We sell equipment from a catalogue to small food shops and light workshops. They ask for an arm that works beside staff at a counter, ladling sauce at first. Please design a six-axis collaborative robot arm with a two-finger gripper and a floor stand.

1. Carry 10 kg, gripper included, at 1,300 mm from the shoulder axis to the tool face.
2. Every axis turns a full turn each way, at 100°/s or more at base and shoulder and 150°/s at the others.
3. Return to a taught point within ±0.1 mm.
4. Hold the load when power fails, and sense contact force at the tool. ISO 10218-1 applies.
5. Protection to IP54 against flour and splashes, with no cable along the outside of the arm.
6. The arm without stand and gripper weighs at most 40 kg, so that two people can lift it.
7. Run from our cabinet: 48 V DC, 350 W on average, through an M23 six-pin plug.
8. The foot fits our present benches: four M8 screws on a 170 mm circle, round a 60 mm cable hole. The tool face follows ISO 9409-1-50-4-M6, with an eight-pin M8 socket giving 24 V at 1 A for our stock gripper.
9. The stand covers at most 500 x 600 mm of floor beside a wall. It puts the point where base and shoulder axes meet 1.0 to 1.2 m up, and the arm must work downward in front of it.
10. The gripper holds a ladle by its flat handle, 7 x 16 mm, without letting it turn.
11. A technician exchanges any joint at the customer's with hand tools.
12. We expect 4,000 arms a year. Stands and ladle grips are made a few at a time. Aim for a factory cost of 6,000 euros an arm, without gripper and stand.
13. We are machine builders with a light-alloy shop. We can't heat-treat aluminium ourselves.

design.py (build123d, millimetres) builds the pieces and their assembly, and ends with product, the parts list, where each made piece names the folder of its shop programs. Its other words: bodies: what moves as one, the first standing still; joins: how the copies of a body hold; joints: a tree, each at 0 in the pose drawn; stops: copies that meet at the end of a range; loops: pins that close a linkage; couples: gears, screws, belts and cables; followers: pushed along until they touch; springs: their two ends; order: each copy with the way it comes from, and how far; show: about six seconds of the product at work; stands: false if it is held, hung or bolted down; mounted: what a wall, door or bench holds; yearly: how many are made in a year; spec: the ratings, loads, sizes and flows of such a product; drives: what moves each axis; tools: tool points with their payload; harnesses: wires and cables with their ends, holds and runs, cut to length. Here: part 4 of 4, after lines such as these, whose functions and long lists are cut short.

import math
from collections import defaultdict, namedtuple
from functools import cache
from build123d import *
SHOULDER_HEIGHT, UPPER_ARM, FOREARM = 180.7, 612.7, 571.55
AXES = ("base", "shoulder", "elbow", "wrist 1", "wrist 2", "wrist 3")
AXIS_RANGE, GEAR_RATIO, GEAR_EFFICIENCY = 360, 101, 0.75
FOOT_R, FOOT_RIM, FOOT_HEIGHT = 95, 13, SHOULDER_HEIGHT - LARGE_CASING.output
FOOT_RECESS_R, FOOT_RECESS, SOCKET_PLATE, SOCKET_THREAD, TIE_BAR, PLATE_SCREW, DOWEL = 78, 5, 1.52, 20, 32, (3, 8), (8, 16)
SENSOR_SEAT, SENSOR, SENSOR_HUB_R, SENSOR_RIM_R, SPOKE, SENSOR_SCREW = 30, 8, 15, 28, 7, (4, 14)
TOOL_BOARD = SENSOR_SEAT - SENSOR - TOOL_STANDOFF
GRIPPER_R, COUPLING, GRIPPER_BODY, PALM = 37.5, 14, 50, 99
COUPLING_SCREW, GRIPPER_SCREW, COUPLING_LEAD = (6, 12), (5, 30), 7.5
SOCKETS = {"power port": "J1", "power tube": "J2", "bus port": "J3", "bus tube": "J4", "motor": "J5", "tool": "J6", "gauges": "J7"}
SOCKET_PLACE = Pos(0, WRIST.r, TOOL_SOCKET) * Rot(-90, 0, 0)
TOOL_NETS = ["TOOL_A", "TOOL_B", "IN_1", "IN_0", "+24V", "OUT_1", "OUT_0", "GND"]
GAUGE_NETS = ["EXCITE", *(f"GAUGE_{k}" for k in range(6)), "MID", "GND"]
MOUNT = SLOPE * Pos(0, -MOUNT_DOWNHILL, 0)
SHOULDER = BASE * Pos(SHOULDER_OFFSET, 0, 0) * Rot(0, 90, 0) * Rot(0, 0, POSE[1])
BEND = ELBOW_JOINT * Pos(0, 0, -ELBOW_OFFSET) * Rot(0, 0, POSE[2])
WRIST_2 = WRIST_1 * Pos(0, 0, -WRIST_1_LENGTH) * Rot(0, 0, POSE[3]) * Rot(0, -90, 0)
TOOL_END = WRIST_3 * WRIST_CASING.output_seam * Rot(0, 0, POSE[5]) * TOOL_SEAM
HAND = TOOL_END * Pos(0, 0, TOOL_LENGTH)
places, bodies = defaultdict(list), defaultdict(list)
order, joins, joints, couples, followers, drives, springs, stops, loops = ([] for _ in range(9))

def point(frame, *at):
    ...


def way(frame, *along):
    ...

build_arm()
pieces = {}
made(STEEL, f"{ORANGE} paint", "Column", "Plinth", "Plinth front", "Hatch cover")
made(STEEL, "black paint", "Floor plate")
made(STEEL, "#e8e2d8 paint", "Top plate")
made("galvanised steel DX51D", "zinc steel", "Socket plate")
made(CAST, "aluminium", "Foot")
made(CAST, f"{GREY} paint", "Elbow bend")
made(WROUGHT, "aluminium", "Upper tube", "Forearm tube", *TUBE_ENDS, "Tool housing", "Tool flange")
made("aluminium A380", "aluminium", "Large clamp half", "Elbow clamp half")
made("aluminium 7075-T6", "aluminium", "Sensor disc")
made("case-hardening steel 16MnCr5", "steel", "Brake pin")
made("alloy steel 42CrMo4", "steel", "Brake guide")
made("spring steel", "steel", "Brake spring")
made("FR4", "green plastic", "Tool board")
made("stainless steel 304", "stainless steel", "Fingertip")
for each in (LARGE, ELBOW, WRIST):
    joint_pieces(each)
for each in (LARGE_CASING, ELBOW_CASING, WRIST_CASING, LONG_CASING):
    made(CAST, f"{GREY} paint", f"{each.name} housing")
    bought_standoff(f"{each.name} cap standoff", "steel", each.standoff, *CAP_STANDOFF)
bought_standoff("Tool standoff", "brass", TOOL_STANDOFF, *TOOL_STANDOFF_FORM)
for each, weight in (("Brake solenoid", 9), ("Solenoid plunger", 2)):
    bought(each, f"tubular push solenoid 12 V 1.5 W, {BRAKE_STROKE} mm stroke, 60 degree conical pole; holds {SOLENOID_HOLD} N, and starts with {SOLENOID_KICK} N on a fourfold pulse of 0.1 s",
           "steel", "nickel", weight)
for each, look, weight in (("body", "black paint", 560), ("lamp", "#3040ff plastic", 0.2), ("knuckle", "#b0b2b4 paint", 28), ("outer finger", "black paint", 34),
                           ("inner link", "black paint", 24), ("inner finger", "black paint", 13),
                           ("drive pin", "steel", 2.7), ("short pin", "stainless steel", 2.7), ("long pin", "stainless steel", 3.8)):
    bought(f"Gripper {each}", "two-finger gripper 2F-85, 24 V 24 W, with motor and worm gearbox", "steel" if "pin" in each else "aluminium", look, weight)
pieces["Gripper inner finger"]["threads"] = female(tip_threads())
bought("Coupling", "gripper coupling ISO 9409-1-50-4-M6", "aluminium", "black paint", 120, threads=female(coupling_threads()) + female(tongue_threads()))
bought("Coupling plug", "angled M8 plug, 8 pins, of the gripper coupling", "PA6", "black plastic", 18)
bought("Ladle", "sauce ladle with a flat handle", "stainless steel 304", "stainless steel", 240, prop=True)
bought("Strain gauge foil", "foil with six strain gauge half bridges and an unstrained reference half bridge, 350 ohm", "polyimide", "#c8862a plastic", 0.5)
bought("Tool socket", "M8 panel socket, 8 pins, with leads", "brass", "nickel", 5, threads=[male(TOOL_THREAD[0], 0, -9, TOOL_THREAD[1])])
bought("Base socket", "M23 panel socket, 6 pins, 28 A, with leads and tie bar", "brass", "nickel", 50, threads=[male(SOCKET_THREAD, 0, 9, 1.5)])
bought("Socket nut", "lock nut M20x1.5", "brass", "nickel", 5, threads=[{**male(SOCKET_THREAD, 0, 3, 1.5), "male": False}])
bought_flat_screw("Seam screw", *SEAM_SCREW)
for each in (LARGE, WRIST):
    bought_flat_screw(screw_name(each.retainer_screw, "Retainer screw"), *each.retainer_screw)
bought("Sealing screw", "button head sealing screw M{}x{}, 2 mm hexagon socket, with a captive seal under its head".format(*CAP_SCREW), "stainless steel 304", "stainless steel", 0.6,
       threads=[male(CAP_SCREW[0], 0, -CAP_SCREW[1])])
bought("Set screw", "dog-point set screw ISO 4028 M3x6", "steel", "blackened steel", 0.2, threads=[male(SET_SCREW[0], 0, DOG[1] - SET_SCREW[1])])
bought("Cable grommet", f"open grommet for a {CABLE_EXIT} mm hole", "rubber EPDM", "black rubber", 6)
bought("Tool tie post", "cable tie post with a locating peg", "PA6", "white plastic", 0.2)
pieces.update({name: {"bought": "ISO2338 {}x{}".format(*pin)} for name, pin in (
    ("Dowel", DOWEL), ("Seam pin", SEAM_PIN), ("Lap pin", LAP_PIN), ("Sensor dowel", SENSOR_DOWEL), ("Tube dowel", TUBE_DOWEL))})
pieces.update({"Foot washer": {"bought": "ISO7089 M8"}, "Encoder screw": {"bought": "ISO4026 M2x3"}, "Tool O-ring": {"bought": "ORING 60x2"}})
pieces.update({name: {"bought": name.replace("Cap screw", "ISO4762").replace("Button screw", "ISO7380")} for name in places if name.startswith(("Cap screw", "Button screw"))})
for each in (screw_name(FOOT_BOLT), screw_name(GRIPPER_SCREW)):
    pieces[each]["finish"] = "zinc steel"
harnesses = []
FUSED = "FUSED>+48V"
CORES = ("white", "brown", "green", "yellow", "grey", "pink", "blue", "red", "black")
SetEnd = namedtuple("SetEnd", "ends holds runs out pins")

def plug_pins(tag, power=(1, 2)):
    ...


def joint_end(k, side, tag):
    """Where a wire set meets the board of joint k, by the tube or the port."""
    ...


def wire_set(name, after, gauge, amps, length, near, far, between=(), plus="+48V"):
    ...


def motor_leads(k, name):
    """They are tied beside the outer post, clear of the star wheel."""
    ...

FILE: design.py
def tool_leads(name, end, nets, length, *through):
    harnesses.append({"name": f"{name.capitalize()} leads", "after": "Tool socket-1",
                      "ends": {"part": end, "board": {"board": "Tool board-1", "ref": SOCKETS[name], "fitted_in_place": name == "tool"}},
                      "runs": [["part", length, *[point(TOOL_END, *at) for at in through], "board"]],
                      "wires": [[net, f"part.{pin}", f"board.{pin}", f"AWG28 {colour} PTFE", 1 if name == "tool" and net in ("+24V", "GND") else 0.05]
                                for pin, (net, colour) in enumerate(zip(nets, CORES), 1)]})


def wire_arm():
    plate = MOUNT * Pos(0, 0, FOOT_RECESS - SOCKET_PLATE)
    socket = SetEnd({"socket": {"on": "Base socket-1", "by": "lead", "at": point(plate, 0, 0, 9), "out": way(plate), "row": way(plate, 1, 0, 0), "pitch": 3}},
                    {"near": {"tie": "Base socket-1", "at": point(plate, 0, 0, TIE_BAR - 5), "along": way(plate), "after": "Socket nut-1"}},
                    [["socket", TIE_BAR - 14, "near"]], [], [f"socket.{pin}" for pin in range(1, 5)])
    tool = SetEnd({f"{kind} far": {"board": "Tool board-1", "ref": SOCKETS[f"{kind} tube"], "after": "Tool socket-1"} for kind in ("power", "bus")},
                  {"far": {"tie": "Tool tie post-1", "at": point(TOOL_END, 0, 0, 6), "along": way(TOOL_END), "after": "Tool socket-1"}},
                  [["power far", 15, "far"], ["bus far", 20, "far"]], [], plug_pins("far"))
    bend = [point(BEND, *at) for at in ((4, 0, 35), (35, 0, 4), (FOREARM / 2, 0, 0), (FOREARM - 70, 0, 0))]
    wire_set("Base wires", "@base", "AWG18", 7.3, 255, socket, joint_end(0, "tube", "far"), [point(MOUNT, 20, 0, FOOT_HEIGHT - 32)])
    wire_set("Shoulder wires", "@shoulder", "AWG20", 6, 258, joint_end(0, "port", "near"), joint_end(1, "tube", "far"))
    wire_set("Upper arm wires", "@elbow", "AWG18", 4.2, 605, joint_end(1, "port", "near"), joint_end(2, "port", "far"), [point(SHOULDER, x, 0, 0) for x in (100, UPPER_ARM - 80)])
    wire_set("Forearm wires", "@wrist 1", "AWG22", 2.8, 777, joint_end(2, "tube", "near"), joint_end(3, "port", "far"), bend, FUSED)
    wire_set("Wrist 1 wires", "@wrist 2", "AWG24", 2.1, 182, joint_end(3, "tube", "near"), joint_end(4, "port", "far"), [point(WRIST_2, 56, -8, -8)], FUSED)
    wire_set("Wrist 2 wires", "@wrist 3", "AWG24", 1.4, 155, joint_end(4, "tube", "near"), joint_end(5, "port", "far"), plus=FUSED)
    wire_set("Wrist 3 wires", "@tool end", "AWG26", 0.7, 125, joint_end(5, "tube", "near"), tool, plus=FUSED)
    for k, name in enumerate(AXES):
        motor_leads(k, name)
    inward = TOOL_END * SOCKET_PLACE * Pos(0, 0, -9)
    tool_leads("tool", {"on": "Tool socket-1", "by": "lead", "at": point(inward, 0, 0, 0), "out": way(inward, 0, 0, -1), "row": way(TOOL_END, 1, 0, 0), "pitch": 0.8}, TOOL_NETS, 16)
    foil = point(TOOL_END, 0, -SENSOR_HUB_R - 2, SENSOR_SEAT - SENSOR - 0.6)
    tool_leads("gauges", {"on": "Strain gauge foil-1", "by": "lead", "at": foil, "out": way(TOOL_END, 0, -1, 0), "row": way(TOOL_END, 1, 0, 0), "pitch": 0.8}, GAUGE_NETS, 31, (0, -31, TOOL_BOARD))
    harnesses.append({"name": "Gripper leads", "after": "Gripper body-1",
                      "ends": {"plug": {"on": "Tool socket-1", "drawn": "Coupling plug-1", "by": "M8 8", "at": point(HAND, 0, GRIPPER_R, COUPLING_LEAD), "out": way(HAND, 0, -1, 0)},
                               "gripper": {"on": "Gripper body-1", "by": "lead", "at": point(HAND, 0, 0, COUPLING - 1), "out": way(HAND, 0, 1, 0), "row": way(HAND, 1, 0, 0), "pitch": 1}},
                      "runs": [["plug", 39, "gripper"]],
                      "wires": [[TOOL_NETS[pin - 1], f"plug.{pin}", f"gripper.{k}", f"AWG26 {CORES[pin - 1]} PTFE", amps]
                                for k, (pin, amps) in enumerate(((1, 0.05), (2, 0.05), (5, 1), (8, 1)), 1)]})


wire_arm()

LADLING = [((25, 40, -23, 16, -25, -2), 0.9), ((7, 30, -30, 0, -7, 1), 0.6), ((47, 13, -12, 26, -6, 16), 0.9), ((47, 13, -12, 26, -6, 150), 0.9),
           ((40, 10, -12, 22, -6, AXIS_RANGE), 1.3), ((0, 0, 0, 0, 0, 0), 2.2)]

product = {
    "name": "Six-axis collaborative robot arm",
    "yearly": 4000,  # of the arm; columns and fingertips are made a few at a time
    "pieces": pieces, "bodies": bodies, "joins": joins, "joints": joints, "stops": stops, "loops": loops, "couples": couples,
    "followers": followers, "springs": springs, "drives": drives, "order": order, "harnesses": harnesses,
    "tools": [{"on": "Tool flange-1", "at": point(HAND, 0, 0, 0), "payload_kg": 10}],
    "stands": False, "mounted": ["Floor plate-1"],  # by four M16 floor anchors, which are left out
    "show": [{"move": dict(zip(AXES, angles)), "seconds": seconds} for angles, seconds in LADLING],
    # The arm weighs 33.5 kg and the gripper 0.93; the column's 36 kg are an estimate
    "spec": {"grams": 70400, "volts": 48, "watts": 350, "ip": 54, "mates": [["Tool flange-1", "PCD 50"], ["Foot-1", "PCD 170"]]},
}
